We want to sell a quadcopter that washes facades, glass and solar panels with water pumped up a hose from the ground. Window-cleaning contractors are tired of lifts and ropes. We sell through dealers, who train the crews and do the repairs, so parts that wear or get broken must be easy to change. Plan on 200 a year. No power cable to the aircraft, please: nobody wants one on a wet site.

The ground pump gives 15 L/min at up to 350 bar, and its hose ends in an M14 x 1.5 fitting. Crews use standard 1/4 inch quick-connect nozzles and will keep doing so. The aircraft has to lift 6.7 kg of hanging hose and water and still take off under 25 kg all in, because the rules change there. I want 45 minutes of hover before anyone touches it, then back in the air without tools. Full thrust should be at least one and a half times the weight. From side to side over the rotor tips it may measure 1.9 m at most. Packed for transport, with the spraying gear off, it must go through an 800 mm doorway. The nozzle has to sit at least 250 mm ahead of the rotor tips, and the crew should be able to aim it 10 degrees up or down by hand before take-off. The pilot needs a view of the work, a measured distance to the wall, and a heading that holds beside steel buildings. It will be sprayed from every side, all day.

We're a normal small drone builder: assembly hall, electronics bench, machine tools and printers of our own, and the usual subcontractors for sheet metal, castings, mouldings, composites, extrusions, rubber, springs, circuit boards and finishing.

---

**What the brief comes to in newtons and watt-hours**

- Weight at 24.9 kg: 24.9 × 9.81 = 244 N, or 61 N a rotor.
- Jet: 0.25 kg/s × 141 m/s through a 1.5 mm nozzle is 35 N. I allow 39 N for the narrowing of the jet, which leans the aircraft 9° (39/244). Should the full 350 bar ever stand at the nozzle: 2 × 35 MPa × 1.77 mm² = 124 N. The lance is sized for that.
- Hose: 6.7 kg is 66 N, hung under the centre.

**1. Large rotors.** Hover power falls as the rotors grow. I take 827 mm propellers on 900 mm centres, which leaves 73 mm between tips and measures 1.73 m across. Fixed arms that pass the doorway would put the motors 0.70 m apart and leave 0.63 m propellers. These need about 30 % more power, so the arms must fold.

**2. Direct drive.** Hover takes about 2.1 N m at 2,730 rpm, and 115 N of thrust about 4 N m at 3,750 rpm. An 8118 outrunner gives 3 N m for good and 7.6 N m at peak, so no reducer is needed. Two sealed 6001 bearings with centres 26 mm apart carry the shaft. Four M4 screws take the torque to the blade hub; the shaft only centres it.

**3. Blades that fold and can be replaced.** Each is moulded in PA6-GF30 and turns on a 14 mm anodised bush. At 3,750 rpm a 76 g blade pulls 0.076 × 393² × 0.166 = 1.95 kN. Over the 179 mm² beside the eye's hole that is 11 MPa on average, and I estimate 48 MPa at the hole's edge. Wet, the nylon breaks at 100 MPa and bears 35 for good, so that is fine for bursts only; in a hover it is about 28. Both figures count on the pull to relieve most of the lift's bending, 57 N × 0.25 m = 14 N m, so they are to be tested.

**4. The arm's fold must carry bending without play.** At full thrust the fold sees 115 N × 328 mm = 38 N m. A 6 mm pin alone would rattle, so a fluted sleeve with an M45 x 1.5 thread draws the two halves face to face like a union nut. To keep the faces closed at full thrust it must pull with about 2 × 38 N m/0.02 m = 3.8 kN. At a friction of 0.15 that takes some 26 N m, more than a hand gives, so this is **missed**: the sleeve must get a grip for a hook spanner, which isn't in the model yet. Once the spanner has loosened it, nine turns by hand free it. The arm then swings 139° sideways until a heel meets the fork. Disc springs on the pin hold it folded. The swinging half is 7075, since its slim tongue takes the knocks on a folded arm.

**5. Arm roots and plates.** Each root is a 6061 extrusion, square in its clamps and turned round toward the fold. Where it becomes round, 115 N × 424 mm on a section modulus of 1,073 mm³ gives 45 MPa. The outer arms are 35 x 32 mm carbon tube. The centre plates are 6061, 2 and 1.5 mm thick and 50 mm apart. Carbon plate would be lighter; aluminium takes the clamp bolts directly. I pay for that in the check.

**6. Energy.** 2,800 W for 0.75 h is 2,100 Wh. A 14S, 41 Ah pack holds 51.8 × 41 = 2,124 Wh and weighs 7.5 kg. It slides into a slotted box under the frame. Four thumb screws hold the door, and one anti-spark plug cuts all drives.

**7. The lance goes under the box.** Over the canopy, somewhere between level and 10° down, it would pass through the 73 mm gap between the front rotor tips. Underneath it is clear of them: even at 10° up the nozzle is over 100 mm below the blades. The price is a pitching moment: even with the centre of mass as high as the arms, 39 N × 230 mm = 9 N m, or 5 N a rotor, against 54 N to spare. A sprung index pin gives three settings, 10° apart. Steps of 15° would have none at the 10° asked for, and would bring the nozzle within 10 mm of the ground; at 10° down it stays 100 mm clear, less 7 of sag.

**8. Water path.** Swivel, strainer, nipple, short link hose, union, 10 x 2 mm stainless pipe, adapter, quick coupler. At the pipe's thread root a relief pressure of 385 bar makes about 106 MPa, against 304's yield of 205. The link hose bows, so that the lance can pitch. The ground hose's strain relief hangs on an eye under the centre, not on the inlet.

**9. Leads through a folding joint.** Two 12 AWG wires and a signal lead run inside each arm. A coil in the root tube gives the length that folding takes, and a shock cord keeps it taut. A nylon fairlead bends the leads over a 12 mm radius, and an anchor fixes them beyond the fold. The avionics' supply plugs differ in shape by voltage; the radar's 12 V socket is too narrow for an ESC's signal plug.

**10. Water outside, sensors looking out.** A formed ASA canopy covers the electronics, with rubber collars at the arms and foam tape round the plate. Each arm root is closed by a bung, and arms and hull have drain holes. Two RTK antennas 254 mm apart give heading beside steel. A radar measures the wall's distance, and a dome camera shows the work.

**Making, at 200 aircraft a year**

- Blades (800 of each hand), tip lenses and ESC trays (800 each): injection moulded.
- Canopy: vacuum formed over one tool, then routed.
- Plates, box floor (7075, 3 mm) and flat brackets: laser-cut. Box panels and hatch cover: routed phenolic laminate.
- Fold halves, hubs, motor bases, clamps, leg fittings, lance yoke and socket: turned or milled aluminium.
- Lock sleeve, motor mount and root tube: cut from extrusions.
- Lance collars, fairleads, harness anchors, battery guides, camera bracket and compass clamp: sintered PA12, which needs no tools.
- Bought: stators and magnets, ESCs, bearings, carbon tubes, battery, avionics, springs, pressure hose and couplings.

**Assembly and service**

1. Fit leg sockets, brackets, posts and lower clamps to the lower plate.
2. Build each arm from its root outward, with its harness. Wire motor and ESC together on the bench, so that they come off as one.
3. Lay the arms in, add the top plate with board and avionics, and tighten the clamps.
4. Plug in the arms and screw on the battery lugs through the hatch; close it.
5. Add legs, skids, box and lance; test the water line under pressure.
6. Add sensors, canopy and propellers, then the battery.

A dealer reaches the arm plugs by lowering the box and taking off the hatch cover, and changes a rotor's matched pair of blades by undoing two bolts and lifting off the hub's cover.

**Check against the brief**

None of the changes demanded above or below is in the model that follows yet; all of them hold up its release.

- 6.7 kg of hose under 25 kg: **missed**. I allotted 18.2 kg to the aircraft, but the pieces add up to about 20.2 kg and the cables to 0.35. At 24.9 kg that leaves 4.3 kg. Anchor and drives are sized for 6.7; carbon plates and roots are the first place to save, but weigh only about 1 kg now. With the larger pack, 2.4 + 0.9 = 3.3 kg of the 13 kg beside the pack must come off, and whatever the longer arms and blades add; failing that, should hose, hover time or the 25 kg give way?
- 45 minutes: **missed in practice**. 2,124/2,800 = 0.76 h, but only down to empty; with a fifth in reserve it is 36 minutes. Rotors of 0.91 m would use up the 1.9 m and save about a tenth of the power. They must come, with a pack of 2,800 × 0.827/0.91 × 0.75/0.8 = 2,386 Wh, or 8.4 kg; fold, box and lance have to be reworked.
- No power cable, and battery change without tools: met, with four thumb screws and a plug pulled by hand.
- Easy repair: to be tested. Blades and drives come off from outside, but an arm's plugs lie behind the box and the hatch; a dealer's change of an arm has to be timed before release.
- Thrust: 115/61 = 1.9 times the weight, and 1.7 times with the full 6.7 kg of hose; to be tested. Full thrust needs more than the motor's continuous torque, so only in bursts.
- 1.9 m from side to side over the tips: met, 1.73 m; the diagonal is 2.10 m. With 0.91 m rotors and the same gap it is 0.983 + 0.91 = 1.89 m.
- 800 mm doorway: met, about 650 mm. The larger rotors' longer arms need their folds further out, which makes it about 650 + 83 = 733 mm; to be checked on the reworked fold.
- Nozzle 250 mm ahead: met, 351 mm level and 328 mm at the lowest setting. But 0.91 m rotors bring the tips 83 mm forward, which leaves 268 mm level and only 245 mm at 10° down, so the lance must grow by 20 mm with them.
- Aim of 10° by hand: met, with one setting 10° up and one 10° down.
- 15 L/min and 350 bar: to be tested. Coupler, strainer and swivel are rated at 400 bar, like the hose. A blocked nozzle brings them to the pump's relief pressure, against which a rating of 350 would leave no margin. The crews' instructions must limit the relief valve to 385 bar, a tenth above the pump's 350.
- 1/4 inch nozzles: met by the 1/4 inch quick coupler. M14 x 1.5 inlet: size met, but its thread is female; is the hose's male?
- View, distance and heading: equipment fitted; to be tested.
- Spray: to be tested.
- 200 a year: the processes above suit it, but about four aircraft a week aren't shown until the assembly hours are worked out.

Other trade-offs: the loss of one rotor brings a quadcopter down, so the arms have no fuses of their own. A parachute can't be counted on to open as low as this aircraft works, so the ground on which it could fall must be fenced off, and the crew stay outside too. The arm locks are only hand tight, with an O-ring as a brake, and belong on the pre-flight list. That is too little against working loose, so this need is **missed**. Each sleeve must get a sprung pawl that reaches its flutes only in the last turn and then keeps it from turning back; its seat on the fork, its spring and the way a thumb lifts it have to be worked out.

design.py (build123d, millimetres) builds the pieces and their assembly, and ends with product, the parts list, where each made piece names the folder of its shop programs. Its other words: bodies: what moves as one, the first standing still; joins: how the copies of a body hold; joints: a tree, each at 0 in the pose drawn; stops: copies that meet at the end of a range; couples: gears, screws, belts and cables; cables: drawn only; order: each copy with the way it comes from, and how far; show: about six seconds of the product at work; slings: cloth or cord fast to two bodies; carries: the load of its use; yearly: how many are made in a year; spec: the ratings, loads, sizes and flows of such a product; drives: what moves each axis; tools: tool points with their payload; balances: it walks, flies, swims or balances. Part 1 of 5:

FILE: design.py
"""Hose-fed facade washing quadcopter: four folding arms, skid gear, battery box and a level lance."""

import functools
from math import acos, atan2, cos, degrees, hypot, pi, radians, sin, sqrt, tan
from typing import NamedTuple

from build123d import *


# ---- Centre frame
PLATE_Z, LOWER_T, PLATE_GAP, TOP_T = 503, 2, 50, 1.5  # plates and the room between them
DECK_Z = PLATE_Z + LOWER_T
TOP_Z = DECK_Z + PLATE_GAP
ARM_Z = DECK_Z + PLATE_GAP / 2
ARM_ANGLES = (-45, 45, 135, 225)  # front right, rear right, rear left, front left
CLAMP_X, CLAMP_T, CLAMP_W, CLAMP_BOLT_Y, CLAMP_SPLIT = (70, 133), 8, 54, 23, 1  # split root clamps
DIHEDRAL, TILT_X = 2, sum(CLAMP_X) / 2  # the clamps' seats set the arms' rise; midway between them an arm's axis lies at ARM_Z
HATCH, HATCH_COVER, HATCH_T, SPACER_AT, SPACER_D = 96, 116, 3, 73, 7  # service hatch
HATCH_R, REBATE_W, REBATE_DEPTH, HATCH_GASKET_T = 8, 4, 1.4, 2  # its foam gasket lies in a groove of the cover and is squeezed 30 %
DRAIN_D, DRAIN_AT = 3, 44  # the cover is the hull's lowest point, and drains it
# The distribution board hangs under the top plate. The arms' plugs and the battery's lugs go on from below, through the hatch
BOARD, BOARD_R, BOARD_T, BOARD_HOLE, BOARD_TURN, STANDOFF = 90, 5, 1.6, 39, 45, (4.2, 8)
BOARD_Z = TOP_Z + TOP_T - STANDOFF[1] - BOARD_T
SOCKET_X, XT60, XT60_PIN, XT60_L, XT60_PLUG_L = 20, (15.6, 8.2), 3.6, 16, 10  # the XT60's pins stand 7.2 apart
# The ESCs' signal leads end in 4-way JST GH plugs. The radar's socket carries 12 V and is a 4-way Molex Pico-Clasp, too narrow for them
SIGNAL_AT, RADAR_SOCKET_AT = (38, 0), (38, -12)  # along and across an arm
TERMINALS, TERMINAL, LUG, LUG_TURN = ((-32, -8.5), (-32, 8.5)), (10, 6), (10, 1.2, 7.5, 22), 25  # minus and plus; a lug's ring, thickness, barrel and length
TERMINAL_PINS = (8.87, 1.85)  # the square of a bought terminal's nine pins, and their holes
HUB_PORTS = {"regulator": (38, 14), "fuse": (38, 0), "12 V": (38, -14), "trunk": (-45, 0)}  # on top of the board, under the top plate's windows
POST_W, POST_L = 6, 14  # canopy posts
RIM_GAP, TAPE, TOP_GAP = 2.7, 4, 4  # the gap round the lower plate, the square foam tape that it squeezes by a third, and the gap round the top plate
PLUG_HOLE, LEAD_WINDOW = 13, (16.6, 25.5)  # a lead's plug passes its hole, which a split grommet then closes; the battery's leads have a lined window

# ---- Canopy
RIM_Z, CANOPY_X, CANOPY_Y, CANOPY_DIAGONAL, CANOPY_R = 500, 138.5, 151, 146.5, 16
CANOPY_WALL, CANOPY_DRAFT, CANOPY_EDGE = 1.8, 2, 6
SCOOP_R, SCOOP_DEPTH, SCOOP_BLEND = 85, 10, 10
END_SCREW_X, SIDE_SCREW_Y = 35, 50
ANTENNAS = ((-127, 602), (127, 608))  # y and seat height of the two RTK antennas
ANTENNA_SEAT, ANTENNA_STUD = 26, 6
SEAL_T, ANTENNA_SEAL = 0.8, 1.6  # sealing washers of 1 and 2 mm as squeezed
COLLAR, COLLAR_R, COLLAR_T, COLLAR_DEPTH = 50, 11, 5, 3
NOTCH, NECK_SQUEEZE, SILL_T, SILL_GAP = 41, 0.4, 2, 0.2  # the arm openings run down to the rim, so that the canopy lifts off
# Roof sections: y, crown height, then (x, z) of the hood's edge, the step's foot, the two creases and the eaves.
ROOF = (
    (-168, 592, (48, 588), (60, 586), (70, 585), (78, 581), (150, 546)),
    (-126, 608, (66, 599), (73, 595), (78, 592), (84, 587), (150, 553)),
    (-80, 619, (78, 603), (86, 596), (92, 593), (97, 585), (150, 556)),
    (-28, 625, (58, 614), (67, 606), (88, 601), (98, 586), (150, 558)),
    (24, 624, (39, 620), (48, 612), (86, 601), (96, 589), (150, 558)),
    (76, 616, (36, 614), (46, 606), (87, 597), (94, 591), (150, 557)),
    (122, 606, (36, 604), (46, 597), (87, 591), (93, 586), (150, 554)),
    (168, 594, (35, 592), (45, 585), (85, 582), (91, 578), (150, 550)),
)

# ---- Arms: x runs from the centre of the aircraft
TUBE_D, TUBE_BORE, BOND = 35, 32, 0.1
ROOT_START, ROOT_SQUARE_END, ROOT_ROUND, ROOT_END, ROOT_R, ROOT_D = 62, 152, 216, 296, 7, 34.9
ROOT_BORE, ROOT_WAIST = 32.4, (78, 125)  # the waist between the clamps saves weight
DOWEL_Y, DOWEL_DEPTH = 13, 4.2  # a screw in each lower clamp ends in a blind hole in the square's thick corner, so that the bore stays smooth
BUNG_X, BUNG_T, BUNG_SQUEEZE, BUNG_LANE = 76, 6, 0.3, 7  # a rubber bulkhead round the leads shuts each arm off from the hull
WEEP_D, WEEP_X = 2, (160, 405)  # water that gets into an arm leaves under the root tube and the outer tube
# Each lead's place round the arm's axis, its diameter, and its height where the leads lie side by side in the fold
LANES = {"minus": (225, 4.5, -2.3), "plus": (315, 4.5, 2.3), "signal": (45, 2.5, 5.8), "radar": (135, 2.5, -5.8)}
FOLD_X, PIN_Y, PIN_D, FOLD_ANGLE = 312, -24.5, 6, 139  # a heel on the tongue meets the end of the fork's wall before the lens reaches the next arm
SOCKET_START, SOCKET_D, RIB_D, RIBS = -56, 41, 43, ((-56, -53), (-39.5, -38), (-21, -19.5))
LONG_RIBS, RIB_SPAN, RIB_BLEND = (-30, 30, 150, 210), 18, 6  # the lengthwise ribs, the angle that each takes with its blends, and their radius
ROOT_DOGS, DOG_ANGLES, OUTER_DOG = (-46, -28), (-102, -78, 78, 102), 64
BLOCK_START, BLOCK_END, FORK_H, FORK_GAP, FORK_Y, BACK_Y, BACK_H = -6, 15, 46, 34, -34, 26, 28
FORK_START, FORK_WALL, FORK_FLAT, STOP_Y = -14, 2.5, -8, -32
EAR_RIM, EAR_SINK = 1.5, 1.2
# Four disc springs, two and two, press the barrel on a friction washer with 1.3 kN. Their 3 N m hold a folded arm at a tilt of 35 degrees
DISC, DISC_CONE, DISC_TRAVEL, DISC_WELL, FOLD_WASHER, EAR_BORE, BARREL_TOP = (12.5, 6.2, 0.7), 0.3, 0.45, (12.8, 3.5), (16, 6.1, 1), 9, 16.7
LOCK_D, LOCK_PITCH, LOCK_START, SPLIT_X, RELIEF_D = 45, 1.5, 17.5, 29, 42.6  # M45 x 1.5 lock thread on the fixed half
LOCK_TURNS = 9  # these take the sleeve off its thread and free the fold
NUT_END, RECESS_D, RECESS_END, THRUST_RING = 31, 51, 63, (42, 36, 0.5)  # inside the sleeve; its lip turns on a stainless ring
WIRE_BORE, SLOT_END, SLOT_Y, BARREL_D = 38, 19, -15, 18
TONGUE_H, TONGUE_Y, TONGUE_RAMP, TONGUE_FILLET = 19, -12.5, 10, 3.2  # the tongue's height, its inner face, where that begins, and its root
THROAT, THROAT_Y, ANCHOR_SLOT, ANCHOR_Y, ANCHOR_FLANGE, ANCHOR_FLARE = 24, 3.5, (7, 16), 7.5, 1.5, 12  # the outer half's throat and the anchor in it
FORMER_R, FORMER_AT, CHANNEL_W, CHANNEL_FLOOR, FAIRLEAD_WALL = 12, (16.8, -5), 17, -8, 1.2  # the fairlead bends the leads at three diameters or more
LAND_D, WAIST_D, WAIST, OUTER_FLOOR, OUTER_END = 42.85, 38, (35, 60), 33, 68  # outer fold half
# The leads' coil in the root tube holds 100 mm and gives the 80 that folding takes. A shock cord inside it, 140 long when free, keeps them taut with 7 to 20 N
COIL_R, COIL_PITCH, COIL_TURNS, COIL_EASE, CORD_D, TIE_R = 11.5, 42, 2.75, 42, 3, 5
SLEEVE_D, SLEEVE_START, SLEEVE_END, SLEEVE_BORE, FLUTES, FLUTE_DEPTH = 55, 16, 73, 43, 36, 0.6
BEAD_GROOVE, BEAD_DEPTH = (18, 20), 1.4
SEAL_X, SEAL_GROOVE = 71, (37.4, 2)  # for the 35 x 1.5 O-ring in the sleeve's lip
MOTOR_X, TUBE_END, WIRE_X, RADAR_X = 640, 677, 513, 673

# ---- Pods: x from the motor's axis, z from the tube's axis
MOUNT_START, MOUNT_END, MOUNT_D, MOUNT_TOP, MOUNT_NECK = -37, 46, 42, 24, 34
FLANGE_W, FLANGE_L, FLANGE_T, MOTOR_BOLT = 60, 50, 4, (18, 25)
LUG_W, LUG_Z, LUG_END, PINCH_X, PINCH_Z, SLIT = 18, -32, 18, (-29, -9, 11), -26.5, 1.5
LUG_RELIEF, LUG_BOSS, LUG_RIB, LUG_CHAMFER = 1.5, 8, 3, 4
WINDOW_X, WINDOW, WINDOW_Y, MOUNT_DOGS, LENS_DOG = (-16, 3, 26), (11, 20), 13, (-30, 14), 42
FOOT_X, FOOT_T, FOOT_HOLE, FOOT_LOBE, FOOT_SCREWS = -9, 4, (21, 13), 11, ((-19, -5), (1, -5))
MOUNT_WELL = (29, 12)  # room for the shaft's screw under the pilot
INLET_R, INLET_ANGLES = 39, (-22, 22, 90, 158, 202, 270)  # cooling inlets
BASE_D, BASE_TOP, BASE_FLOOR, BASE_WALL, PILOT_D, PILOT_Z = 99, 37.5, 25.5, 1.5, 34, 22
STATOR_D, STATOR_BORE, STATOR_Z, STACK, TEETH, WINDING = 81, 38, 38.5, 18, 36, 3  # 8118 stator
SHAFT_D, BEARING_D, BEARING_W, BEARING_Z, SHAFT_TOP = 12, 28, 8, (22, 48), 71.5  # bearings 6001
BEARING_GRIP = 0.015  # the outer rings are pressed in from each end, with retaining compound for when the base is hot; the inner ones are a j5 push fit
SHOULDER_D, SHOULDER_T, HUB_RECESS = 25, 2, 33  # the shoulders between the bearings, and the recess between those
SHAFT_FOOT = PILOT_Z + 0.2  # short of the lower bearing's face, so that the screw clamps the inner rings
BELL_D, YOKE_BORE, YOKE_Z, YOKE_TOP, MAGNETS, MAGNET_BORE = 93, 89, 38, 58.5, 40, 82
VENT_TOP, BELL_EDGE, BELL_CROWN, BELL_TOP, BELL_BOSS = 61.5, 64, 66.5, 67.5, 36
VENT_PAIRS, VENT_SPREAD, VENT_D, VENT_R, VENT_H = 9, 17.7, 13, 46.2, 3.4
SPIGOT_FOOT, SPIGOT_GRIP, TROUGH = 56, 0.08, (82, 38, 1.2)  # the cap's unbroken spigot is pressed into the yoke; the trough takes the balancing putty
HUB_L, HUB_W, HUB_T, HUB_H, HUB_SCREW = 101, 30, 8.5, 29, (11, 7)
HUB_FLOOR, HUB_POCKET, COVER_POCKET, COVER_SKIN, SHAFT_WASHER = 4, (30, 24), (44, 24), 2, (15, 5.3, 1.2)
HUB_RELIEF, HUB_RELIEF_X, HUB_RELIEF_DEPTH = (9, 25), 23, 5.5  # lightening pockets under the hub
# At full thrust a blade pulls 2 kN. The edge of its eye then carries 48 MPa with the flap moment, and 28 in a hover; wet, the nylon breaks at 100 and bears 35 for good
PIVOT_X, EYE_D, EYE_T, NECK_L, NECK_W = 35.5, 34, 10, 46, 20
CORE_W, CORE_R, CORE_WEB, NECK_CORES = 2, 12.5, 5.1, (((12.5, 0), (33, 0)), ((11.5, 5), (33, 4)), ((7.5, 10), (33, 8)))  # eye and neck are cored from both faces, so that they cool evenly
SHANK_L, BLADE_RISE = 40, 2
# The bolt is tightened to 16 N m, and its 10 kN press the bush's ends with 100 MPa. A wave spring in the gap that is left over sets the friction
PIVOT_D, EYE_BORE, BLADE_WASHER, SPRING_GAP, WAVE_SPRING = 14, 14.15, 0.5, 0.8, (25, 14.6, 0.35)
EYE_GAP = 1  # between a blade's eye and the hub's boss: room for the stub of the blade's gate
HUB_SLOT, HUB_BOSS = EYE_T + 2 * BLADE_WASHER + SPRING_GAP, 2 * (PIVOT_X - EYE_GAP) - EYE_D
COVER_T = HUB_H - HUB_T - HUB_SLOT
BLADE_Z = BELL_TOP + HUB_T + BLADE_WASHER + EYE_T / 2
ROTOR_ANGLES = (88.5, 87.5, 89, 92.5)
HUB_TOP = BELL_TOP + HUB_H
# Blade sections: distance from the pivot, leading edge, trailing edge, pitch angle, thickness.
BLADE = (
    (14, 12, -12, 0, 5.8), (40, 16, -26, 13, 6), (66, 20, -37, 17, 5.6), (92, 22, -39, 17, 5.1), (118, 21.5, -37.5, 15.5, 4.7),
    (144, 19.5, -35.5, 14, 4.4), (170, 17, -34, 12.5, 4.1), (196, 14.5, -32, 11, 3.8), (222, 12.5, -30.5, 10, 3.5), (248, 10.5, -29, 9, 3.2),
    (274, 8.5, -27.5, 8.5, 2.9), (300, 7, -26, 8, 2.6), (326, 5, -24, 7, 2.3), (352, 3.5, -21.5, 6.5, 2), (378, 2, -18, 6, 1.8),
)
PHASE_Y, PHASE_Z, BUSH_D = (-7, 0, 7), 29.5, 5.5  # phase leads and their bushes
LENS_D, LENS_L, LENS_PLUG, LENS_LOBES = 39, 11, 8, 10
ESC_X, ESC_L, ESC_W, ESC_SKIRT, ESC_FLOOR, ESC_RIM, ESC_WALL = 535.5, 97, 43, 14, 20, 33.5, 2
LID_TOP, LID_LAND, HUMP_TOP, HUMP_END, LID_SLOPE, LID_SCREW = 41, 0.5, 47, -8, 30, (41, 13.5)
LID_FOOT, LID_SEAT, LID_SPIGOT, LID_GASKET_T = 34.5, 31, (92.6, 38.6), 1.5  # the lid's spigot seats on the tray's bosses, and leaves two thirds of the foam gasket
GROOVES, GROOVE_PITCH, GROOVE_W = 7, 3.2, 1.5
STRAP_X, STRAP_W, STRAP_T, STRAP_Y, EAR_Z, STRAP_GAP = -43.5, 10, 2, 24.5, 17, 0.5
WIRE_HOLE, ARM_PLUG, ARM_PLUG_Z, ARM_NOSE = 18, 15.5, 13, (11, 6)  # from the tube into the ESC tray: the harness's sealed plug fills the grommet
BULLET, BULLET_X = (3.5, 7, 5, 14), 18  # a phase plug's pin and sleeve, each by diameter and length, and where it enters the ESC

# ---- Landing gear: the leg's frame has its origin under the lower plate and -z down the leg
LEG_D, LEG_BORE, LEG_SPLAY, LEG_Y, TRACK = 18, 15, 22, 56, 556
SKID_D, SKID_BORE, SKID_L, FOAM_D, FOAM_L = 16, 14, 440, 35, 132
SKID_Z = FOAM_D / 2
LEG_X = TRACK / 2 - (PLATE_Z - SKID_Z) * tan(radians(LEG_SPLAY))
LEG_REACH = (PLATE_Z - SKID_Z) / cos(radians(LEG_SPLAY))
RING_D, EAR_X, EAR_W, EAR_SCREW, EAR_SLIT, EAR_BLEND = 23, 18.5, 10, 14.8, 1.2, 2.6
SAW_D, SAW_X = 32, 24  # the slitting saw's run-out
HEAD, HEAD_DEPTH, SOCKET_DEPTH, LEG_TOP, SOCKET_BOLT, SOCKET_PINCH = 30, 13, 34.5, 8, 26, 30
SOCKET_SCREWS = tuple((x, y) for x in (-9.5, 11.5) for y in (-11, 11))
HANGER_AT, HANGER_L, HANGER_W, HANGER_X, HANGER_SCREW, HANGER_PINCH = 145.5, 22, 12, 116, 121, (-6, 6)
TEE_L, TEE_SHOULDER, TEE_TOP, TEE_PINCH = 23, 11.5, 32, (17, 27)

# ---- Battery box
BOX_X, BOX_Y, BOX_Z, BOX_TOP, BOX_T, FLOOR_T = 86, 114, 354, 463, 2, 3
FLOOR_X, FLOOR_Y, FLOOR_EAR, BOX_POST = 95, 121, 127, 8
END_SCREWS, SIDE_SCREWS, BUFFER_AT, BUFFER_T = (369, 408, 445), (374, 382, 450, 458), (17, 361.5), 5.5
BUFFER_THREAD, DOOR_BUFFER_AT = 3.5, (66, 369)  # a buffer's insert ends under 2 mm of rubber; the door's two stand beside its lower screws
SLOT_L, SLOT_W, SLOT_ANGLE, SLOT_STEP, SLOT_ROW, SLOT_BORDER, ROUTER_R = 27, 8.5, -35, (21.8, 1.1), (7.7, -21), 13, 1.6
TAB_L, TAB_Y, RAIL, RAIL_SCREW = 24, 55, (45, 6, 4), 19
BATTERY, LEAD_AT = (150, 214, 102), (-48, (441, 450))  # 14S 41 Ah pack in a hard case; the door's screws press it 0.5 into each buffer
HANDLE, HANDLE_Z = (110, 30, 12), 395  # the pack's handle stands out through the door: width, finger room and bar
RUNNER, GUIDE_WALL, GUIDE_H = (10, 3), 2, 11  # the pack slides on two guides, flush with the posts, and has 2 mm over it
GUIDE_SCREWS, GUIDE_SCREW_Z = (-78, -26, 26, 78), 361
PLUG_AT, PLUG_SIZE = (-108, -15, 489), (12, 26, 22)
PLUG_NOSE, CONTACT_D, CONTACT_Y, PLUG_LEADS = (9.6, 23.6, 12), 7, 5.5, (-15, -6)  # the live half is female, on a keyed nose; its leads leave aft

# ---- Lance: y runs aft, so the nozzle is at -y
BOOM_D, BOOM_BORE, BOOM_Z, BOOM_REAR, BOOM_JOINT, BOOM_FRONT = 16, 14, 320, -99, -513, -1172
LINE_Z, PIPE_D, PIPE_BORE, PIPE_REAR, PIPE_FRONT, PIPE_THREAD = 300, 10, 6, -163, -1106, 12
LANCE_L, NOZZLE_Y = 1500, -1215
INLET_Y = NOZZLE_Y + LANCE_L
PITCH_Y, PITCH_Z, PITCH_STEP = -125, 340, 10
# A sprung index pin in the yoke's left cheek drops into one of three holes in the boom socket. Drawn back, it still runs in the groove between them
INDEX_R, INDEX_ANGLE, INDEX_PIN, INDEX_HOLE, INDEX_REACH, INDEX_STROKE, INDEX_GROOVE = 42, -21, 5, 5.1, 7, 5, 2
PLUNGER_THREAD, PLUNGER_L, PLUNGER_CHAMBER, LEVER_L = (8, 1), 15, (6.6, 6), 14  # the plunger's body; the chamber for its pin's collar, by diameter and start
PITCH_WASHER = (20, 5.3, 0.5)  # the pivot's nut draws the cheeks onto two friction washers until they damp it with 2 N m; the lance's weight is 4
YOKE_W, YOKE_GAP, YOKE_FRONT, YOKE_REAR, YOKE_BLOCK, YOKE_CHIN = 32, 21, -11, 62, 52, -22
KEEL_W, KEEL_END, KEEL_DEPTH = 8, 103, (13, 8)  # a keel carries the lance's moment to the middle of the floor
YOKE_SCREWS = ((-13.2, 17), (13.2, 17), (-10, 57), (10, 57), (0, 98))
COLLAR_Y, BAND_L, BAND_WALL, BAND_SCREWS = (-285, -813, -1165), 18, 2.2, (-4.5, 4.5)
COUPLER_L, COUPLER_D, COUPLER_PIN, COUPLER_LUG, COUPLER_FLOOR, COUPLER_SCREW = 30, 21.5, 13.5, 7, 2, 24
SPLICE_D, SPLICE_BORE, SPLICE_FRONT = 13.9, 10, BOOM_JOINT - 60  # a carbon spigot lines the rear boom, and carries the bending across the couplers
HEX, HEX_END, HEX_COLLAR = 15, 40, 8  # spanner flats of adapter, union and nipple
ADAPTER_D, ADAPTER_REAR, ADAPTER_FRONT, G14, G14_PITCH = 14, -1094, -1174, 13.157, 1.337  # ISO 228 G1/4
# Both ends of the link hose seal with an O-ring in a 24 degree cone, ISO 8434-1 size 6S for 630 bar
CONE_THREAD, CONE_PITCH, CONE_NECK, CONE_MOUTH, CONE_ANGLE, CONE_SEAT, CONE_BORE = 14, 1.5, (11, 14), 8.1, 24, (6, 7), 4
CONE_RING, CONE_RING_AT, NUT_FLATS, NUT_THREAD, UNION_L = (5, 1.5), 1.8, 17, 10, 30
HOSE_REAR, HOSE_BORE, FERRULE_L, HANGER_Y, STRAINER_Y = 96, 4.8, 30, 112, 172
BOW_START, HOSE_BOW, BOW_RISE = -66, 38, 45  # the link hose bows up and to the left, behind the yoke and 18 mm clear of the anchor

# ---- Sensors and antennas
CAMERA_Y, CAMERA_PIN_Z, CAMERA_PLATE, CAMERA_TOP, CAMERA_ARM_X, DOME_D, DOME_TOP, DOME_Z = -196, 502, (60, 56), 494, 19, 52, 474, 438
CAMERA_SCREWS, CAMERA_PLATE_T = ((-19, -138), (19, -138)), 2.5
DOME_SCREWS, DOME_SEAM = (0, 60, 120, 180, 240, 300), (1.2, 0.3)  # the screws round the dome's flange; the width and height of the seam down its middle
COMPASS_X, COMPASS_D, COMPASS_UP, COMPASS_T, COMPASS_CLAMP, COMPASS_EAR, COMPASS_GRIP = 194, 57, 41, 12, 18, 25, 12
MAST_FOOT, MAST_SCREW = 23, 19.6  # above the arm's axis
WHIP_X, WHIP_Y, WHIP_TOP, WHIP_L, WHIP_ARM_T, WHIP_SCREWS = 158, 12, 495, 104, 4, ((106, 12), (118, 12))
RADAR_PLATE, RADAR, RADAR_DROP, RADAR_SCREW, SHEET_T = (51, 86), (44, 16, 62), 46, (15.5, 35), 2.5
RADAR_BACK = 8
RADAR_PLUG = (4.8, 8)  # the plug in the radar's top passes the holes in tube and mount
# Avionics on the top plate: centre and size
AVIONICS = {"Flight controller": ((0, 0), (50, 76, 22)), "RTK receiver": ((0, 100), (64, 42, 14)),
            "Radio link": ((0, -100), (64, 42, 14)), "Regulator": ((98, 0), (36, 60, 14))}
PORT_DEPTH, PORT_PITCH, PORT_Z, PLUG_GRIP, UNIT_THREAD = 5, 16, 7, 0.04, 6  # their sockets, how tight a plug sits, and their tapped holes
# Each kind of plug has its own nose, so that no live one enters a socket of another voltage
PLUGS = {"Signal plug": (10, 4.5), "Feed plug": (10.2, 5.2), "Twelve volt plug": (8.5, 5.6), "Five volt plug": (7, 6.5), "Coax plug": (3.5,)}
PORTS = {  # by unit: side and place along it
    "Flight controller": {(-1, -1): "Signal plug", (-1, 0): "Signal plug", (1, -1): "Signal plug", (1, 0): "Five volt plug", (1, 1): "Signal plug"},
    "RTK receiver": {(-1, -1): "Coax plug", (-1, 0): "Signal plug", (-1, 1): "Five volt plug", (1, 0): "Coax plug"},
    "Radio link": {(-1, -1): "Coax plug", (-1, 0): "Signal plug", (-1, 1): "Coax plug", (1, 0): "Signal plug", (1, 1): "Twelve volt plug"},
    "Regulator": {(-1, -1): "Twelve volt plug", (-1, 0): "Five volt plug", (-1, 1): "Feed plug", (1, -1): "Twelve volt plug", (1, 1): "Five volt plug"},
}
DAMPER_T, TOP_HOLE, TOP_COAX_HOLES = 4, (0, -131), ((-62, 9), (62, 9))
TOP_WINDOWS = ((HUB_PORTS["trunk"], (11, 24)), (HUB_PORTS["fuse"], (18, 46)), ((0, 0), (22, 48)))
TOP_RELIEFS, ARM_RELIEF = ((((0, -101), (0, 101)), (44, 30)), (((-100, 0),), (30, 64)), (((98, 0),), (22, 36))), (44, 44)  # lightening windows

COARSE = {2.5: 0.45, 3: 0.5, 4: 0.7, 5: 0.8, 6: 1, 8: 1.25}
CLEAR = {2.5: 2.9, 3: 3.4, 4: 4.5, 5: 5.5, 6: 6.6, 8: 8.2}
UP, DOWN, AFT, FORE, RIGHT, LEFT = (0, 0, 1), (0, 0, -1), (0, 1, 0), (0, -1, 0), (1, 0, 0), (-1, 0, 0)
BOTH = (-1, 1)
ON_BASE = (Align.CENTER, Align.CENTER, Align.MIN)


# ---------------------------------------------------------------- Features
class Bore(NamedTuple):
    """A hole from its mouth inward. A tapped one has its thread's size and length; depth is then the tap drill's."""
    at: tuple
    along: tuple
    d: float
    depth: float
    thread: float = 0
    through: bool = True
    reamed: bool = False


def tapped(at, along, d, length):
    return Bore(at, along, d, length + 3 * COARSE[d], length, False)


def tapped_through(at, along, d, length):
    return Bore(at, along, d, length, length)


def rod(at, along, d, length, mode=Mode.ADD):
    add(Solid.make_cylinder(d / 2, length, Plane(at, z_dir=along)), mode=mode)


def block(x, y, z, mode=Mode.ADD):
    add(Solid.make_box(x[1] - x[0], y[1] - y[0], z[1] - z[0], Plane((x[0], y[0], z[0]))), mode=mode)


def drill(bores):
    for b in bores:
        if b.thread:
            rod(b.at, b.along, b.d, b.thread, Mode.SUBTRACT)
        rod(b.at, b.along, round(b.d - COARSE[b.d], 1) if b.thread else b.d, b.depth, Mode.SUBTRACT)


def turn(profile, axis=Axis.Z, mode=Mode.ADD):
    """Revolves a closed list of (radius, place along the axis)."""
    out = Vector(0, 0, 1) if abs(axis.direction.X) > 0.5 else Vector(1, 0, 0)
    revolve(Face(Wire.make_polygon([axis.position + out * r + axis.direction * h for r, h in profile])), axis, mode=mode)


def ring(outer, inner, start, end):
    return [(inner / 2, start), (outer / 2, start), (outer / 2, end), (inner / 2, end)]


def outline(points):
    Polygon(*points, align=None) if sum(a[0] * b[1] - b[0] * a[1] for a, b in zip(points, points[1:] + points[:1])) > 0 else Polygon(*points[::-1], align=None)


def near(sketch, *points):
    return [sketch.vertices().sort_by_distance(p)[0] for p in points]


def across(y):
    """The plane at y with x to the right and z up; it extrudes toward -y."""
    return Plane.XZ.offset(-y)


def polar(r, angle):
    return r * cos(radians(angle)), r * sin(radians(angle))


def tangent(point, r, side):
    """Where a line from the point touches the circle about the origin; side 1 is the anticlockwise one."""
    return polar(r, degrees(atan2(point[1], point[0]) + side * acos(r / hypot(*point))))


def corners(x, y):
    return [(i * x, j * y) for i in BOTH for j in BOTH]


def on_arms(points):
    return [tuple(Vector(p).rotate(Axis.Z, a))[:2] for a in ARM_ANGLES for p in points]


def round_holes(points, d):
    with Locations(*points):
        Circle(d / 2, mode=Mode.SUBTRACT)


# ---------------------------------------------------------------- Canopy
def draft_at(z):
    return (z - RIM_Z) * tan(radians(CANOPY_DRAFT))


def canopy_plan(inset):
    x, y, diagonal = CANOPY_X - inset, CANOPY_Y - inset, (CANOPY_DIAGONAL - inset) * sqrt(2)
    with BuildSketch() as plan:
        half = [(x, y_) for y_ in (x - diagonal, diagonal - x)] + [(diagonal - y, y), (y - diagonal, y)]
        outline(half + [(-a, -b) for a, b in half])
        fillet(plan.vertices(), CANOPY_R - inset)
        round_holes([(s * (CANOPY_X - SCOOP_DEPTH + SCOOP_R), 0) for s in BOTH], 2 * (SCOOP_R + inset))
        fillet(near(plan, *corners(x, sqrt(2 * SCOOP_R * SCOOP_DEPTH))), SCOOP_BLEND - min(inset, 7))
    return plan.sketch.face()


def roof_section(row, wall):
    """One section of the roof, with its creases blended; with a wall, the same on the inside."""
    y, crown, *knees = row
    line = [Vector(0, crown), *(Vector(p) for p in knees)]
    ways = [Vector(1, 0), *((b - a).normalized() for a, b in zip(line, line[1:]))]
    ways[1] = Vector(line[1].X, 2 * (line[1].Y - crown)).normalized()
    line = [p + Vector((a + b).Y, -(a + b).X) * (wall / (1 + a.dot(b))) for p, a, b in zip(line, ways, [ways[0], *ways[2:], ways[-1]])]
    blend = 2
    marks = [(p - a * blend, p, p + b * blend) for p, a, b in zip(line[1:-1], ways[1:], ways[2:])]
    right = lambda p, s=1: Vector(s * p.X, y, p.Y)
    first = marks[0][0]
    apex = Vector(0, first.Y - first.X * ways[1].Y / ways[1].X)
    edges = [Edge.make_bezier(right(first, -1), right(apex), right(first))]
    for s in BOTH:
        for k, mark in enumerate(marks):
            edges.append(Edge.make_bezier(*(right(p, s) for p in mark)))
            edges.append(Edge.make_line(right(mark[2], s), right(marks[k + 1][0] if k + 1 < len(marks) else line[-1], s)))
    foot = [right(line[-1]), Vector(line[-1].X, y, RIM_Z - 30), Vector(-line[-1].X, y, RIM_Z - 30), right(line[-1], -1)]
    return Wire(edges + [Edge.make_line(a, b) for a, b in zip(foot, foot[1:])])


def eaves_round(roof, wall):
    """A body that rounds the edge between roof and wall: three rings follow the eaves, and an arc runs through them."""
    setback, proud, stations = CANOPY_EDGE - 0.7 * wall, 0.6, 150
    height = lambda p: max(hit.Z for hit, _ in roof.find_intersection_points(Axis(p, UP)))
    rim, rows = canopy_plan(wall).outer_wire(), []
    for k in range(stations):
        foot, way = rim @ (k / stations), rim % (k / stations)
        out = Vector(way.Y, -way.X) * (1 if way.cross(foot).Z < 0 else -1)
        on_wall = lambda z: foot - out * draft_at(z) + Vector(0, 0, z)
        eaves = on_wall(height(on_wall(580)))
        low, inner = on_wall(eaves.Z - setback), eaves - out * setback
        inner = Vector(inner.X, inner.Y, height(inner))
        inner = eaves + (inner - eaves).normalized() * setback
        middle = eaves + ((low + inner) / 2 - eaves) * 0.55
        low, inner = low + out * proud, inner + Vector(0, 0, proud)
        rows.append((Vector(foot.X, foot.Y, RIM_Z - 20) + out * 5, low, middle, inner, Vector(inner.X, inner.Y, 640)))
    rings = [Wire([Edge.make_spline(list(points), periodic=True, parameters=list(range(stations + 1)))]) for points in zip(*rows)]
    skins = [face for part in (rings[:2], rings[1:4], rings[3:]) for face in Shell.make_loft(part).faces()]
    return Solid(Shell(skins + [Face(rings[0]), Face(rings[-1])])).fix()


@functools.cache
def canopy_body(wall=0.0, bottom=RIM_Z):
    """The canopy's outer body, or with a wall the room inside it, which is also its forming tool."""
    top, roof = 628, Solid.make_loft([roof_section(row, wall) for row in ROOF])
    with BuildPart() as body:
        add(Solid.make_loft([Pos(0, 0, z) * canopy_plan(wall + draft_at(z)).outer_wire() for z in (bottom, top)], True))
        add(roof, mode=Mode.INTERSECT)
        add(eaves_round(roof, wall), mode=Mode.INTERSECT)
        for (y, z), flank, depth, mode in zip(ANTENNAS, (40, 20), (15, -9), (Mode.SUBTRACT, Mode.ADD)):  # the front seat is sunk, the rear one raised
            r = ANTENNA_SEAT / 2 + wall * tan(radians(45 - flank / 2)) * depth / abs(depth)
            turn([(0, z - wall), (r, z - wall), (r + abs(depth) * tan(radians(flank)), z - wall + depth), (0, z - wall + depth)], Axis((0, y, 0), UP), mode)
    return body.part


WALL_AT_ARMS = draft_at(ARM_Z)
NOTCH_Z = ARM_Z + (CANOPY_DIAGONAL - WALL_AT_ARMS - TILT_X) * tan(radians(DIHEDRAL))
CANOPY_SCREWS = [((x, s * (CANOPY_Y - WALL_AT_ARMS), ARM_Z), (0, s, 0)) for s in BOTH for x in (-END_SCREW_X, END_SCREW_X)]
CANOPY_SCREWS += [((s * (CANOPY_X - WALL_AT_ARMS), y, ARM_Z), (s, 0, 0)) for s in BOTH for y in (-SIDE_SCREW_Y, SIDE_SCREW_Y)]
CANOPY_HOLES = [Bore(tuple(Vector(at) + Vector(out) / 2), tuple(-Vector(out)), CLEAR[3], CANOPY_WALL + 1) for at, out in CANOPY_SCREWS]
CANOPY_HOLES += [Bore((0, y, z), DOWN, CLEAR[ANTENNA_STUD], CANOPY_WALL + 0.5) for y, z in ANTENNAS]


def notch_section(width, below):
    """An arm's opening: round above and square below. x points up."""
    with BuildSketch() as section:
        outline([(-below, -width / 2), (width / 2, -width / 2), (width / 2, width / 2), (-below, width / 2)])
        fillet(section.vertices().group_by(Axis.X)[-1], ROOT_R + (width - TUBE_D) / 2)
        fillet(section.vertices().group_by(Axis.X)[0], 0.8)
    return section.sketch


def make_canopy():
    with BuildPart() as canopy:
        add(canopy_body())
        add(canopy_body(CANOPY_WALL, RIM_Z - 10), mode=Mode.SUBTRACT)
        for angle in ARM_ANGLES:
            with BuildSketch(Plane((*polar(CANOPY_DIAGONAL, angle), NOTCH_Z), x_dir=UP, z_dir=polar(1, angle))):
                add(notch_section(NOTCH, NOTCH))
            extrude(amount=-8, mode=Mode.SUBTRACT)
        drill(CANOPY_HOLES)
    return canopy.part


def make_arm_collar():
    """Rubber collar on the square root of an arm. The canopy's notch comes down over its neck; z points outward."""
    with BuildPart() as collar:
        with BuildSketch():
            RectangleRounded(COLLAR, COLLAR, COLLAR_R)
        extrude(amount=COLLAR_T)
        fillet(collar.edges().group_by(Axis.Z)[-1], 3.5)
        with BuildSketch():
            add(notch_section(NOTCH + 2 * NECK_SQUEEZE, NOTCH / 2))
        extrude(amount=-COLLAR_DEPTH)
        with BuildSketch():
            RectangleRounded(TUBE_D, TUBE_D, ROOT_R)
        extrude(amount=COLLAR_T, both=True, mode=Mode.SUBTRACT)
    return collar.part


def make_sill():
    """Fills the notch under a collar, and stays with the arm."""
    with BuildPart() as sill:
        with BuildSketch():
            Rectangle(NOTCH - 2 * SILL_GAP, NOTCH_Z - NOTCH / 2 - RIM_Z, align=(Align.CENTER, Align.MIN))
        extrude(amount=SILL_T)
    return sill.part


# ---------------------------------------------------------------- Centre frame
POST_SET = CANOPY_WALL + POST_L / 2
POSTS = [(tuple(Vector(at) - Vector(out) * POST_SET), out) for at, out in CANOPY_SCREWS]
CLAMP_BOLTS = on_arms([(x, s * CLAMP_BOLT_Y) for x in CLAMP_X for s in BOTH])
INNER_DOGS, OUTER_DOGS = (on_arms([(x, DOWEL_Y)]) for x in CLAMP_X)
SPACERS = [polar(SPACER_AT, a) for a in (0, 90, 180, 270)]
LEG_SCREWS = [(s * (LEG_X + x), leg + y) for s in BOTH for leg in (-LEG_Y, LEG_Y) for x, y in SOCKET_SCREWS]
WHIP_BOLTS = [(s * x, y) for s in BOTH for x, y in WHIP_SCREWS]
HOLDER_SCREWS = [(PLUG_AT[0] - 10, PLUG_AT[1] + s * 16) for s in BOTH]
LEAD_WINDOW_AT = (PLUG_AT[0] + (PLATE_Z + LOWER_T / 2 - PLUG_AT[2]) * tan(radians(LEG_SPLAY)), PLUG_AT[1])
CAMERA_HOLE, COMPASS_HOLE, COAX_HOLES = (0, -122), (-112, -61), [(s * 96, WHIP_Y + 6) for s in BOTH]
LOWER_INSET = CANOPY_WALL + RIM_GAP
BOARD_HOLES = corners(BOARD_HOLE, BOARD_HOLE)
STANDOFFS = [tuple(Vector(p).rotate(Axis.Z, BOARD_TURN))[:2] for p in BOARD_HOLES]
AVIONICS_SCREWS = [(x + i * (w / 2 - 5), y + i * (l / 2 - 5)) for (x, y), (w, l, _) in list(AVIONICS.values())[1:] for i in BOTH]


def make_lower_plate():
    with BuildPart() as plate:
        with BuildSketch():
            add(canopy_plan(LOWER_INSET))
            RectangleRounded(HATCH, HATCH, HATCH_R, rotation=45, mode=Mode.SUBTRACT)
            with Locations(LEAD_WINDOW_AT):
                RectangleRounded(*LEAD_WINDOW, 3, mode=Mode.SUBTRACT)
            round_holes([CAMERA_HOLE, COMPASS_HOLE], PLUG_HOLE)
            round_holes(COAX_HOLES, BUSH_D)
            round_holes(CLAMP_BOLTS + INNER_DOGS + OUTER_DOGS, CLEAR[4])
            round_holes([at[:2] for at, _ in POSTS] + SPACERS + LEG_SCREWS + WHIP_BOLTS + HOLDER_SCREWS + list(CAMERA_SCREWS), CLEAR[3])
        extrude(amount=LOWER_T)
    return plate.part


def make_top_plate():
    with BuildPart() as plate:
        with BuildSketch():
            add(canopy_plan(CANOPY_WALL + TOP_GAP))
            for place, size in TOP_WINDOWS:
                with Locations(place):
                    RectangleRounded(*size, 5, mode=Mode.SUBTRACT)
            for places, size in TOP_RELIEFS:
                with Locations(*places):
                    RectangleRounded(*size, 6, mode=Mode.SUBTRACT)
            with PolarLocations(TILT_X, len(ARM_ANGLES), ARM_ANGLES[0]):
                RectangleRounded(*ARM_RELIEF, 10, mode=Mode.SUBTRACT)
            round_holes(CLAMP_BOLTS, CLEAR[4])
            round_holes([TOP_HOLE], PLUG_HOLE)
            round_holes(TOP_COAX_HOLES, BUSH_D)
            round_holes(STANDOFFS, STANDOFF[0])
            round_holes([at[:2] for at, _ in POSTS] + SPACERS + AVIONICS_SCREWS, CLEAR[3])
        extrude(amount=TOP_T)
    return plate.part


def round_hatch(inside, outside):
    """A band round the hatch, from one distance to another."""
    with BuildSketch() as band:
        for grow, mode in ((outside, Mode.ADD), (inside, Mode.SUBTRACT)):
            RectangleRounded(HATCH + 2 * grow, HATCH + 2 * grow, HATCH_R + grow, mode=mode)
    return band.sketch


def make_hatch_cover():
    """Closes the lower plate and carries nothing, so that it comes right off once the box is lowered; x lies along an arm."""
    with BuildPart() as cover:
        with BuildSketch():
            RectangleRounded(HATCH_COVER, HATCH_COVER, 7)
            round_holes([polar(SPACER_AT, a) for a in ARM_ANGLES], CLEAR[3])
            with PolarLocations(DRAIN_AT, 4):
                Circle(DRAIN_D / 2, mode=Mode.SUBTRACT)
        extrude(amount=HATCH_T)
        extrude(Pos(0, 0, HATCH_T) * round_hatch(0, REBATE_W), REBATE_DEPTH, dir=DOWN, mode=Mode.SUBTRACT)
    return cover.part


def make_hatch_gasket():
    with BuildPart() as gasket:
        extrude(round_hatch(0.2, REBATE_W - 0.2), HATCH_GASKET_T, dir=UP)
    return gasket.part


def make_rim_gasket():
    """Bought foam tape on the lower plate's edge, at its free size; edge and canopy each press into it."""
    half_squeeze = (TAPE - RIM_GAP) / 2
    with BuildPart() as gasket:
        with BuildSketch():
            add(canopy_plan(CANOPY_WALL - half_squeeze))
            add(canopy_plan(LOWER_INSET + half_squeeze), mode=Mode.SUBTRACT)
        extrude(amount=TAPE)
    return gasket.part


CLAMP_H = (PLATE_GAP - CLAMP_SPLIT) / 2


def clamp_seat(x, side):
    """How far the tube's axis lies from the plate at a clamp; side is 1 for the lower half and -1 for the upper one."""
    return PLATE_GAP / 2 + side * (x - TILT_X) * tan(radians(DIHEDRAL))


def clamp_holes(x, side):
    """The tip of the lower half's short screw dowels the tube to the plate."""
    if side > 0:
        dog = tapped_through((0, DOWEL_Y, 0), UP, 4, clamp_seat(x, side) - TUBE_D / 2 + 2)
        return [dog] + [Bore((0, s * CLAMP_BOLT_Y, 0), UP, CLEAR[4], CLAMP_H) for s in BOTH]
    return [tapped((0, s * CLAMP_BOLT_Y, z), way, 4, 9) for s in BOTH for z, way in ((0, UP), (CLAMP_H, DOWN))]


def root_clamp(x, side):
    """Half a clamp for the square root of an arm, with a flared mouth; z = 0 lies on its plate."""
    half, mouth = TUBE_D / 2 + 0.2, CLAMP_H - clamp_seat(x, side)
    with BuildPart() as clamp:
        Box(CLAMP_T, CLAMP_W, CLAMP_H, align=ON_BASE)
        with BuildSketch(Plane((0, 0, clamp_seat(x, side)), x_dir=AFT, z_dir=Vector(RIGHT).rotate(Axis.Y, -side * DIHEDRAL))):
            RectangleRounded(2 * half, TUBE_D, ROOT_R - 0.5)
            outline([(-half, mouth - 1), (half, mouth - 1), (half + 1, mouth + 1), (-half - 1, mouth + 1)])
        extrude(amount=CLAMP_T, both=True, mode=Mode.SUBTRACT)
        drill(clamp_holes(x, side))
    return clamp.part


def make_lower_clamp():
    return root_clamp(CLAMP_X[0], 1)


def make_upper_clamp():
    return root_clamp(CLAMP_X[0], -1)


def make_outer_lower_clamp():
    return root_clamp(CLAMP_X[1], 1)


def make_outer_upper_clamp():
    return root_clamp(CLAMP_X[1], -1)


POST_HOLES = [tapped((0, 0, s * PLATE_GAP / 2), (0, 0, -s), 3, 8) for s in BOTH] + [tapped((POST_L / 2 + 0.1, 0, 0), LEFT, 3, 7)]


def make_canopy_post():
    """Stands between the plates; its +x face leans with the canopy's wall."""
    lean, h = PLATE_GAP / 2 * tan(radians(CANOPY_DRAFT)), PLATE_GAP / 2
    with BuildPart() as post:
        with BuildSketch(Plane.XZ):
            outline([(-POST_L / 2, -h), (POST_L / 2 + lean, -h), (POST_L / 2 - lean, h), (-POST_L / 2, h)])
        extrude(amount=POST_W / 2, both=True)
        drill(POST_HOLES)
    return post.part


SPACER_HOLES = [tapped((0, 0, z), way, 3, 8) for z, way in ((0, UP), (PLATE_GAP, DOWN))]


def make_spacer():
    with BuildPart() as spacer:
        Cylinder(SPACER_D / 2, PLATE_GAP, align=ON_BASE)
        drill(SPACER_HOLES)
    return spacer.part


def make_distribution_board():
    with BuildPart() as board:
        with BuildSketch():
            RectangleRounded(BOARD, BOARD, BOARD_R)
            round_holes(BOARD_HOLES, 3.2)
            with PolarLocations(SOCKET_X, 4):
                round_holes([(0, s * XT60_PIN) for s in BOTH], 4.5)
            with Locations(*(Rot(0, 0, -BOARD_TURN) * Pos(p) for p in TERMINALS)), GridLocations(TERMINAL_PINS[0] / 2, TERMINAL_PINS[0] / 2, 3, 3):
                Circle(TERMINAL_PINS[1] / 2, mode=Mode.SUBTRACT)
        extrude(amount=BOARD_T)
    return board.part


def make_battery_terminal():
    """Bought brass block, soldered under the board; z = 0 takes the lug."""
    side, height = TERMINAL
    with BuildPart() as terminal:
        Box(side, side, height, align=ON_BASE)
        rod((0, 0, 0), UP, 5, height, Mode.SUBTRACT)
    return terminal.part


def make_battery_lug():
    """Bought sleeved ring lug, crimped on an 8 AWG lead that leaves toward -x; z = 0 lies on its terminal."""
    d, t, barrel, length = LUG
    with BuildPart() as lug:
        with BuildSketch():
            Circle(d / 2)
            Rectangle(d, barrel - 1, align=(Align.MAX, Align.CENTER))
            Circle(5.3 / 2, mode=Mode.SUBTRACT)
        extrude(amount=-t)
        rod((1 - d, 0, -barrel / 2), LEFT, barrel, length + 1 - d)
    return lug.part

def make_damper_pad():
    with BuildPart() as pad:
        with BuildSketch():
            w, l, _ = AVIONICS["Flight controller"][1]
            RectangleRounded(w - 4, l - 4, 4)
            RectangleRounded(w - 26, l - 26, 4, mode=Mode.SUBTRACT)
        extrude(amount=DAMPER_T)
    return pad.part


# ---------------------------------------------------------------- Arms
ARM_TILT = Pos(TILT_X, 0, 0) * Rot(0, -DIHEDRAL, 0) * Pos(-TILT_X, 0, 0)
ROOT_SWING = 44  # over the corners of the square


def root_section(grow=0.0):
    with BuildSketch() as section:
        RectangleRounded(TUBE_D + 2 * grow, TUBE_D + 2 * grow, ROOT_R + grow)
    return section.sketch


def root_profile(grow=0.0, bore=ROOT_BORE):
    corner, r, (first, last) = ROOT_SWING / 2 + grow, ROOT_D / 2 + grow, ROOT_WAIST
    flank = corner - r
    return [(bore / 2, ROOT_START), (corner, ROOT_START), (corner, first), (r, first + flank), (r, last - flank), (corner, last), (corner, ROOT_SQUARE_END),
            (r, ROOT_ROUND), (r, ROOT_END - 0.4), (r - 0.4, ROOT_END), (bore / 2, ROOT_END)]


def root_body(grow=0.0, bore=ROOT_BORE):
    with BuildPart() as body:
        extrude(Plane.YZ.offset(ROOT_START) * root_section(grow), ROOT_END - ROOT_START, dir=RIGHT)
        turn(root_profile(grow, bore), Axis.X, Mode.INTERSECT)
    return body.part


def radial(x, d, angle):
    """A point on a round face about the x axis, and the way inward from it."""
    return (x, *polar(d / 2, angle)), (0, *polar(-1, angle))


def dowel_hole(x):
    """Plumb and blind, for the screw in a clamp's lower half."""
    z = clamp_seat(x, 1) - (PLATE_GAP + TUBE_D) / 2
    return Bore(tuple((ARM_TILT.inverse() * Pos(x, DOWEL_Y, z)).position), tuple(Vector(UP).rotate(Axis.Y, DIHEDRAL)), 4.2, DOWEL_DEPTH, through=False)


ROOT_TUBE_HOLES = [dowel_hole(x) for x in CLAMP_X]
ROOT_TUBE_HOLES += [Bore(*radial(FOLD_X + x, ROOT_D, angle), 3.2, 3) for x in ROOT_DOGS for angle in DOG_ANGLES] + [Bore((WEEP_X[0], 0, -TUBE_D / 2), UP, WEEP_D, 3)]


def make_root_tube():
    """Square in its clamps, and turned round toward the fold. It lets the motor rise 2 mm at full thrust, with 48 MPa."""
    with BuildPart() as tube:
        add(root_body())
        drill(ROOT_TUBE_HOLES)
    return tube.part


BUNG_D = ROOT_BORE + 2 * BUNG_SQUEEZE
BUNG_HOLES = {lead: Bore((*polar(BUNG_LANE, angle), BUNG_T), DOWN, d, BUNG_T) for lead, (angle, d, _) in LANES.items()} | {"cord": Bore((0, 0, BUNG_T), DOWN, CORD_D, BUNG_T)}
ARM_BUNG_HOLES = [hole for lead, hole in BUNG_HOLES.items() if lead != "radar"]


def arm_bung(holes):
    """Bonded in with sealant; it grips the leads and bears the shock cord's knot. A knife cut from the rim to each lead's hole lets the lead in"""
    with BuildPart() as bung:
        Cylinder(BUNG_D / 2, BUNG_T, align=ON_BASE)
        drill(holes)
    return bung.part


def make_arm_bung():
    return arm_bung(ARM_BUNG_HOLES)


def make_radar_arm_bung():
    return arm_bung(BUNG_HOLES.values())


SOCKET_BORE, GAP_START = TUBE_D + BOND, FORK_START + FORK_WALL
FOLD_ROOT_BLANK, TONGUE_SLOT, CORNER_R = 82, TONGUE_H + 0.3, 3.2
RIB_BAYS = list(zip((end for _, end in RIBS), (*(start for start, _ in RIBS[1:]), FORK_START)))
RIB_ARCS = [(a + RIB_SPAN / 2, b - RIB_SPAN / 2) for a, b in zip(LONG_RIBS, (*LONG_RIBS[1:], LONG_RIBS[0] + 360))]


def fold_root_profile(collar_d, block_d):
    """The bore runs on flush from the root tube's, and widens for the fairlead."""
    step = [(collar_d / 2, BLOCK_START), (block_d / 2, BLOCK_START)] * (collar_d != block_d)
    collar = [(RIB_D / 2, FORK_START), (collar_d / 2, FORK_START)] * (collar_d != RIB_D)
    floor = ROOT_END - FOLD_X
    return [(SOCKET_BORE / 2 + 0.5, SOCKET_START), (RIB_D / 2, SOCKET_START), *collar, *step, (block_d / 2, BLOCK_END),
            (RELIEF_D / 2, BLOCK_END), (RELIEF_D / 2, LOCK_START), (LOCK_D / 2, LOCK_START), (LOCK_D / 2, SPLIT_X - 1), (LOCK_D / 2 - 1, SPLIT_X),
            (WIRE_BORE / 2 + 0.3, SPLIT_X), (WIRE_BORE / 2, SPLIT_X - 0.3), (WIRE_BORE / 2, GAP_START), (ROOT_BORE / 2, GAP_START),
            (ROOT_BORE / 2, floor), (SOCKET_BORE / 2, floor), (SOCKET_BORE / 2, SOCKET_START + 0.5)]


FOLD_ROOT_DOGS = [tapped_through(*radial(x, SOCKET_D, angle), 3, 4) for x in ROOT_DOGS for angle in DOG_ANGLES]
FOLD_ROOT_HOLES = FOLD_ROOT_DOGS + [Bore((0, PIN_Y, FORK_H / 2), DOWN, EAR_BORE, (FORK_H - FORK_GAP) / 2, reamed=True), tapped_through((0, PIN_Y, -FORK_GAP / 2), DOWN, 5, (FORK_H - FORK_GAP) / 2)]
EAR_FIELD = (FORK_START + EAR_RIM, FORK_Y + EAR_RIM), (BLOCK_END - EAR_RIM, FORK_FLAT - 2 * EAR_RIM)


def make_fold_root():
    """The fixed half of an arm's fold: ribbed socket, fork and lock thread. The pin stands at x = 0, and the end of the fork's wall is the stop."""
    (x0, y0), (x1, y1) = EAR_FIELD
    with BuildPart() as half:
        turn(fold_root_profile(RIB_D, FORK_H), Axis.X)
        for start, end in RIB_BAYS:
            with BuildSketch(Plane.YZ.offset(start)):
                for first, last in RIB_ARCS:
                    SlotArc(Edge.make_three_point_arc(*(polar(SOCKET_D / 2 + RIB_BLEND, a) for a in (first, (first + last) / 2, last))), 2 * RIB_BLEND)
            extrude(amount=end - start, mode=Mode.SUBTRACT)
        with BuildSketch(Plane.YZ.offset(BLOCK_START)) as fork:
            with Locations((FORK_Y / 2, 0)):
                Rectangle(-FORK_Y, FORK_H)
            with Locations((BACK_Y / 2, 0)):
                Rectangle(BACK_Y, BACK_H)
            Circle(FORK_H / 2)
            fillet(near(fork, *((y, s * h / 2) for y, h in ((FORK_Y, FORK_H), (BACK_Y, BACK_H)) for s in BOTH)), 2)
            fillet(near(fork, *((18, s * BACK_H / 2) for s in BOTH)), 6.5)
            Circle(WIRE_BORE / 2, mode=Mode.SUBTRACT)
        extrude(amount=BLOCK_END - BLOCK_START)
        with BuildSketch(Plane.YZ.offset(FORK_START)) as wall:
            upper = [(FORK_Y, FORK_H / 2), (FORK_FLAT, FORK_H / 2), tangent((FORK_FLAT, FORK_H / 2), RIB_D / 2, -1)]
            outline(upper + [(y, -z) for y, z in upper[::-1]])
            fillet(wall.vertices().group_by(Axis.X)[0], 2)
            Circle(SOCKET_D / 2, mode=Mode.SUBTRACT)
        extrude(amount=BLOCK_START - FORK_START)
        with BuildSketch(across(SLOT_Y)) as slot:
            with Locations(((GAP_START + SLOT_END) / 2, 0)):
                Rectangle(SLOT_END - GAP_START, FORK_GAP)
            with Locations((SLOT_END + 10, 0)):
                Rectangle(20, TONGUE_SLOT)
            fillet(near(slot, *((x, s * FORK_GAP / 2) for x in (GAP_START, SLOT_END) for s in BOTH)), CORNER_R)
        extrude(amount=25, mode=Mode.SUBTRACT)
        block((FORK_START, 0), (FORK_Y, STOP_Y), (-FORK_GAP / 2, FORK_GAP / 2), Mode.SUBTRACT)
        with BuildSketch(Plane(((x0 + x1) / 2, (y0 + y1) / 2, FORK_H / 2))):
            RectangleRounded(x1 - x0, y1 - y0, CORNER_R)
        extrude(amount=-EAR_SINK, mode=Mode.SUBTRACT)
        drill(FOLD_ROOT_HOLES)
    return half.part


FOLD_OUTER_BLANK, KNUCKLE_END, KNUCKLE_BLEND = 76, 15.5, 1.5
BARREL_FOOT, WELL_FLOOR = FOLD_WASHER[2] - FORK_GAP / 2, BARREL_TOP - DISC_WELL[1]


def fold_outer_profile():
    """The socket as turned, with its floor still closed."""
    return [(0, SPLIT_X), (LAND_D / 2, SPLIT_X), (LAND_D / 2, WAIST[0]), (WAIST_D / 2, WAIST[0] + 2), (WAIST_D / 2, WAIST[1]), (LAND_D / 2, WAIST[1]),
            (LAND_D / 2, OUTER_END - 0.5), (LAND_D / 2 - 0.5, OUTER_END), (SOCKET_BORE / 2 + 0.5, OUTER_END), (SOCKET_BORE / 2, OUTER_END - 0.5),
            (SOCKET_BORE / 2, OUTER_FLOOR), (0, OUTER_FLOOR)]


def under_sleeve(outside):
    """What is turned off the tongue, so that the sleeve passes over it."""
    return [(outside / 2, KNUCKLE_END), (LAND_D / 2 + KNUCKLE_BLEND, KNUCKLE_END), (LAND_D / 2, KNUCKLE_END + KNUCKLE_BLEND), (LAND_D / 2, SPLIT_X)]


FOLD_OUTER_HOLES = [tapped_through((OUTER_DOG, 0, s * LAND_D / 2), (0, 0, -s), 3, 4.2) for s in BOTH]
FOLD_OUTER_HOLES += [Bore((0, PIN_Y, BARREL_TOP), DOWN, PIN_D, BARREL_TOP - BARREL_FOOT, reamed=True)]


def heel_outline():
    """About the pin. Its face lies on the end of the fork's wall when the arm is folded; its tip is turned off."""
    root, tip = (tuple(Vector(x, STOP_Y - PIN_Y).rotate(Axis.Z, FOLD_ANGLE))[:2] for x in (0, FORK_START - 2 * KNUCKLE_BLEND))
    return [(0, 0), root, tip, (tip[0], BARREL_D / 2), (0, BARREL_D / 2)]


def make_fold_outer():
    """The swinging half: barrel, tongue with its heel, and the socket on which the sleeve slides and against whose end it pulls.

    A push of 100 N on a folded arm's motor puts 2.6 kN on the heel, 260 MPa in the tongue, whose 7075 yields at 460, and 80 MPa in the fork's wall.
    """
    r = BARREL_D / 2
    with BuildPart() as half:
        with BuildSketch(Plane.XY) as tongue:
            with Locations((0, PIN_Y)):
                Circle(r)
                outline(heel_outline())
            foot = Vector(tangent((TONGUE_RAMP, TONGUE_Y - PIN_Y), r, 1)) + (0, PIN_Y)
            outline([(0, -LAND_D / 2), (SPLIT_X + 1, -LAND_D / 2), (SPLIT_X + 1, 0), (SPLIT_X, 0), (SPLIT_X, TONGUE_Y), (TONGUE_RAMP, TONGUE_Y), (foot.X, foot.Y)])
            fillet(near(tongue, (SPLIT_X, TONGUE_Y), (r, PIN_Y)), TONGUE_FILLET)
        extrude(amount=TONGUE_H / 2, both=True)
        turn([*under_sleeve(FOLD_OUTER_BLANK), (LAND_D / 2, OUTER_FLOOR), (FOLD_OUTER_BLANK / 2, OUTER_FLOOR)], Axis.X, Mode.SUBTRACT)
        rod((0, PIN_Y, BARREL_FOOT), UP, BARREL_D, BARREL_TOP - BARREL_FOOT)
        rod((0, PIN_Y, WELL_FLOOR), UP, *DISC_WELL, Mode.SUBTRACT)
        turn(fold_outer_profile(), Axis.X)
        rod((SPLIT_X, THROAT_Y, 0), RIGHT, THROAT, OUTER_FLOOR - SPLIT_X, Mode.SUBTRACT)
        drill(FOLD_OUTER_HOLES)
    return half.part


FAIRLEAD_D, FAIRLEAD_END, FAIRLEAD_FLAT, FAIRLEAD_FLANGE = WIRE_BORE - 0.2, SPLIT_X - 0.2, TONGUE_Y + 0.5, 2


def former_outline():
    """The fairlead's floor: a ramp from the root tube up to the round former, over which the leads run when the arm is folded."""
    ramp = Vector(tangent((GAP_START - FORMER_AT[0], CHANNEL_FLOOR - FORMER_AT[1]), FORMER_R, -1)) + FORMER_AT
    with BuildSketch() as former:
        with Locations(FORMER_AT):
            Circle(FORMER_R)
        outline([(GAP_START, CHANNEL_FLOOR), (ramp.X, ramp.Y), FORMER_AT, (FORMER_AT[0], -FAIRLEAD_D / 2), (GAP_START, -FAIRLEAD_D / 2)])
    return former.sketch
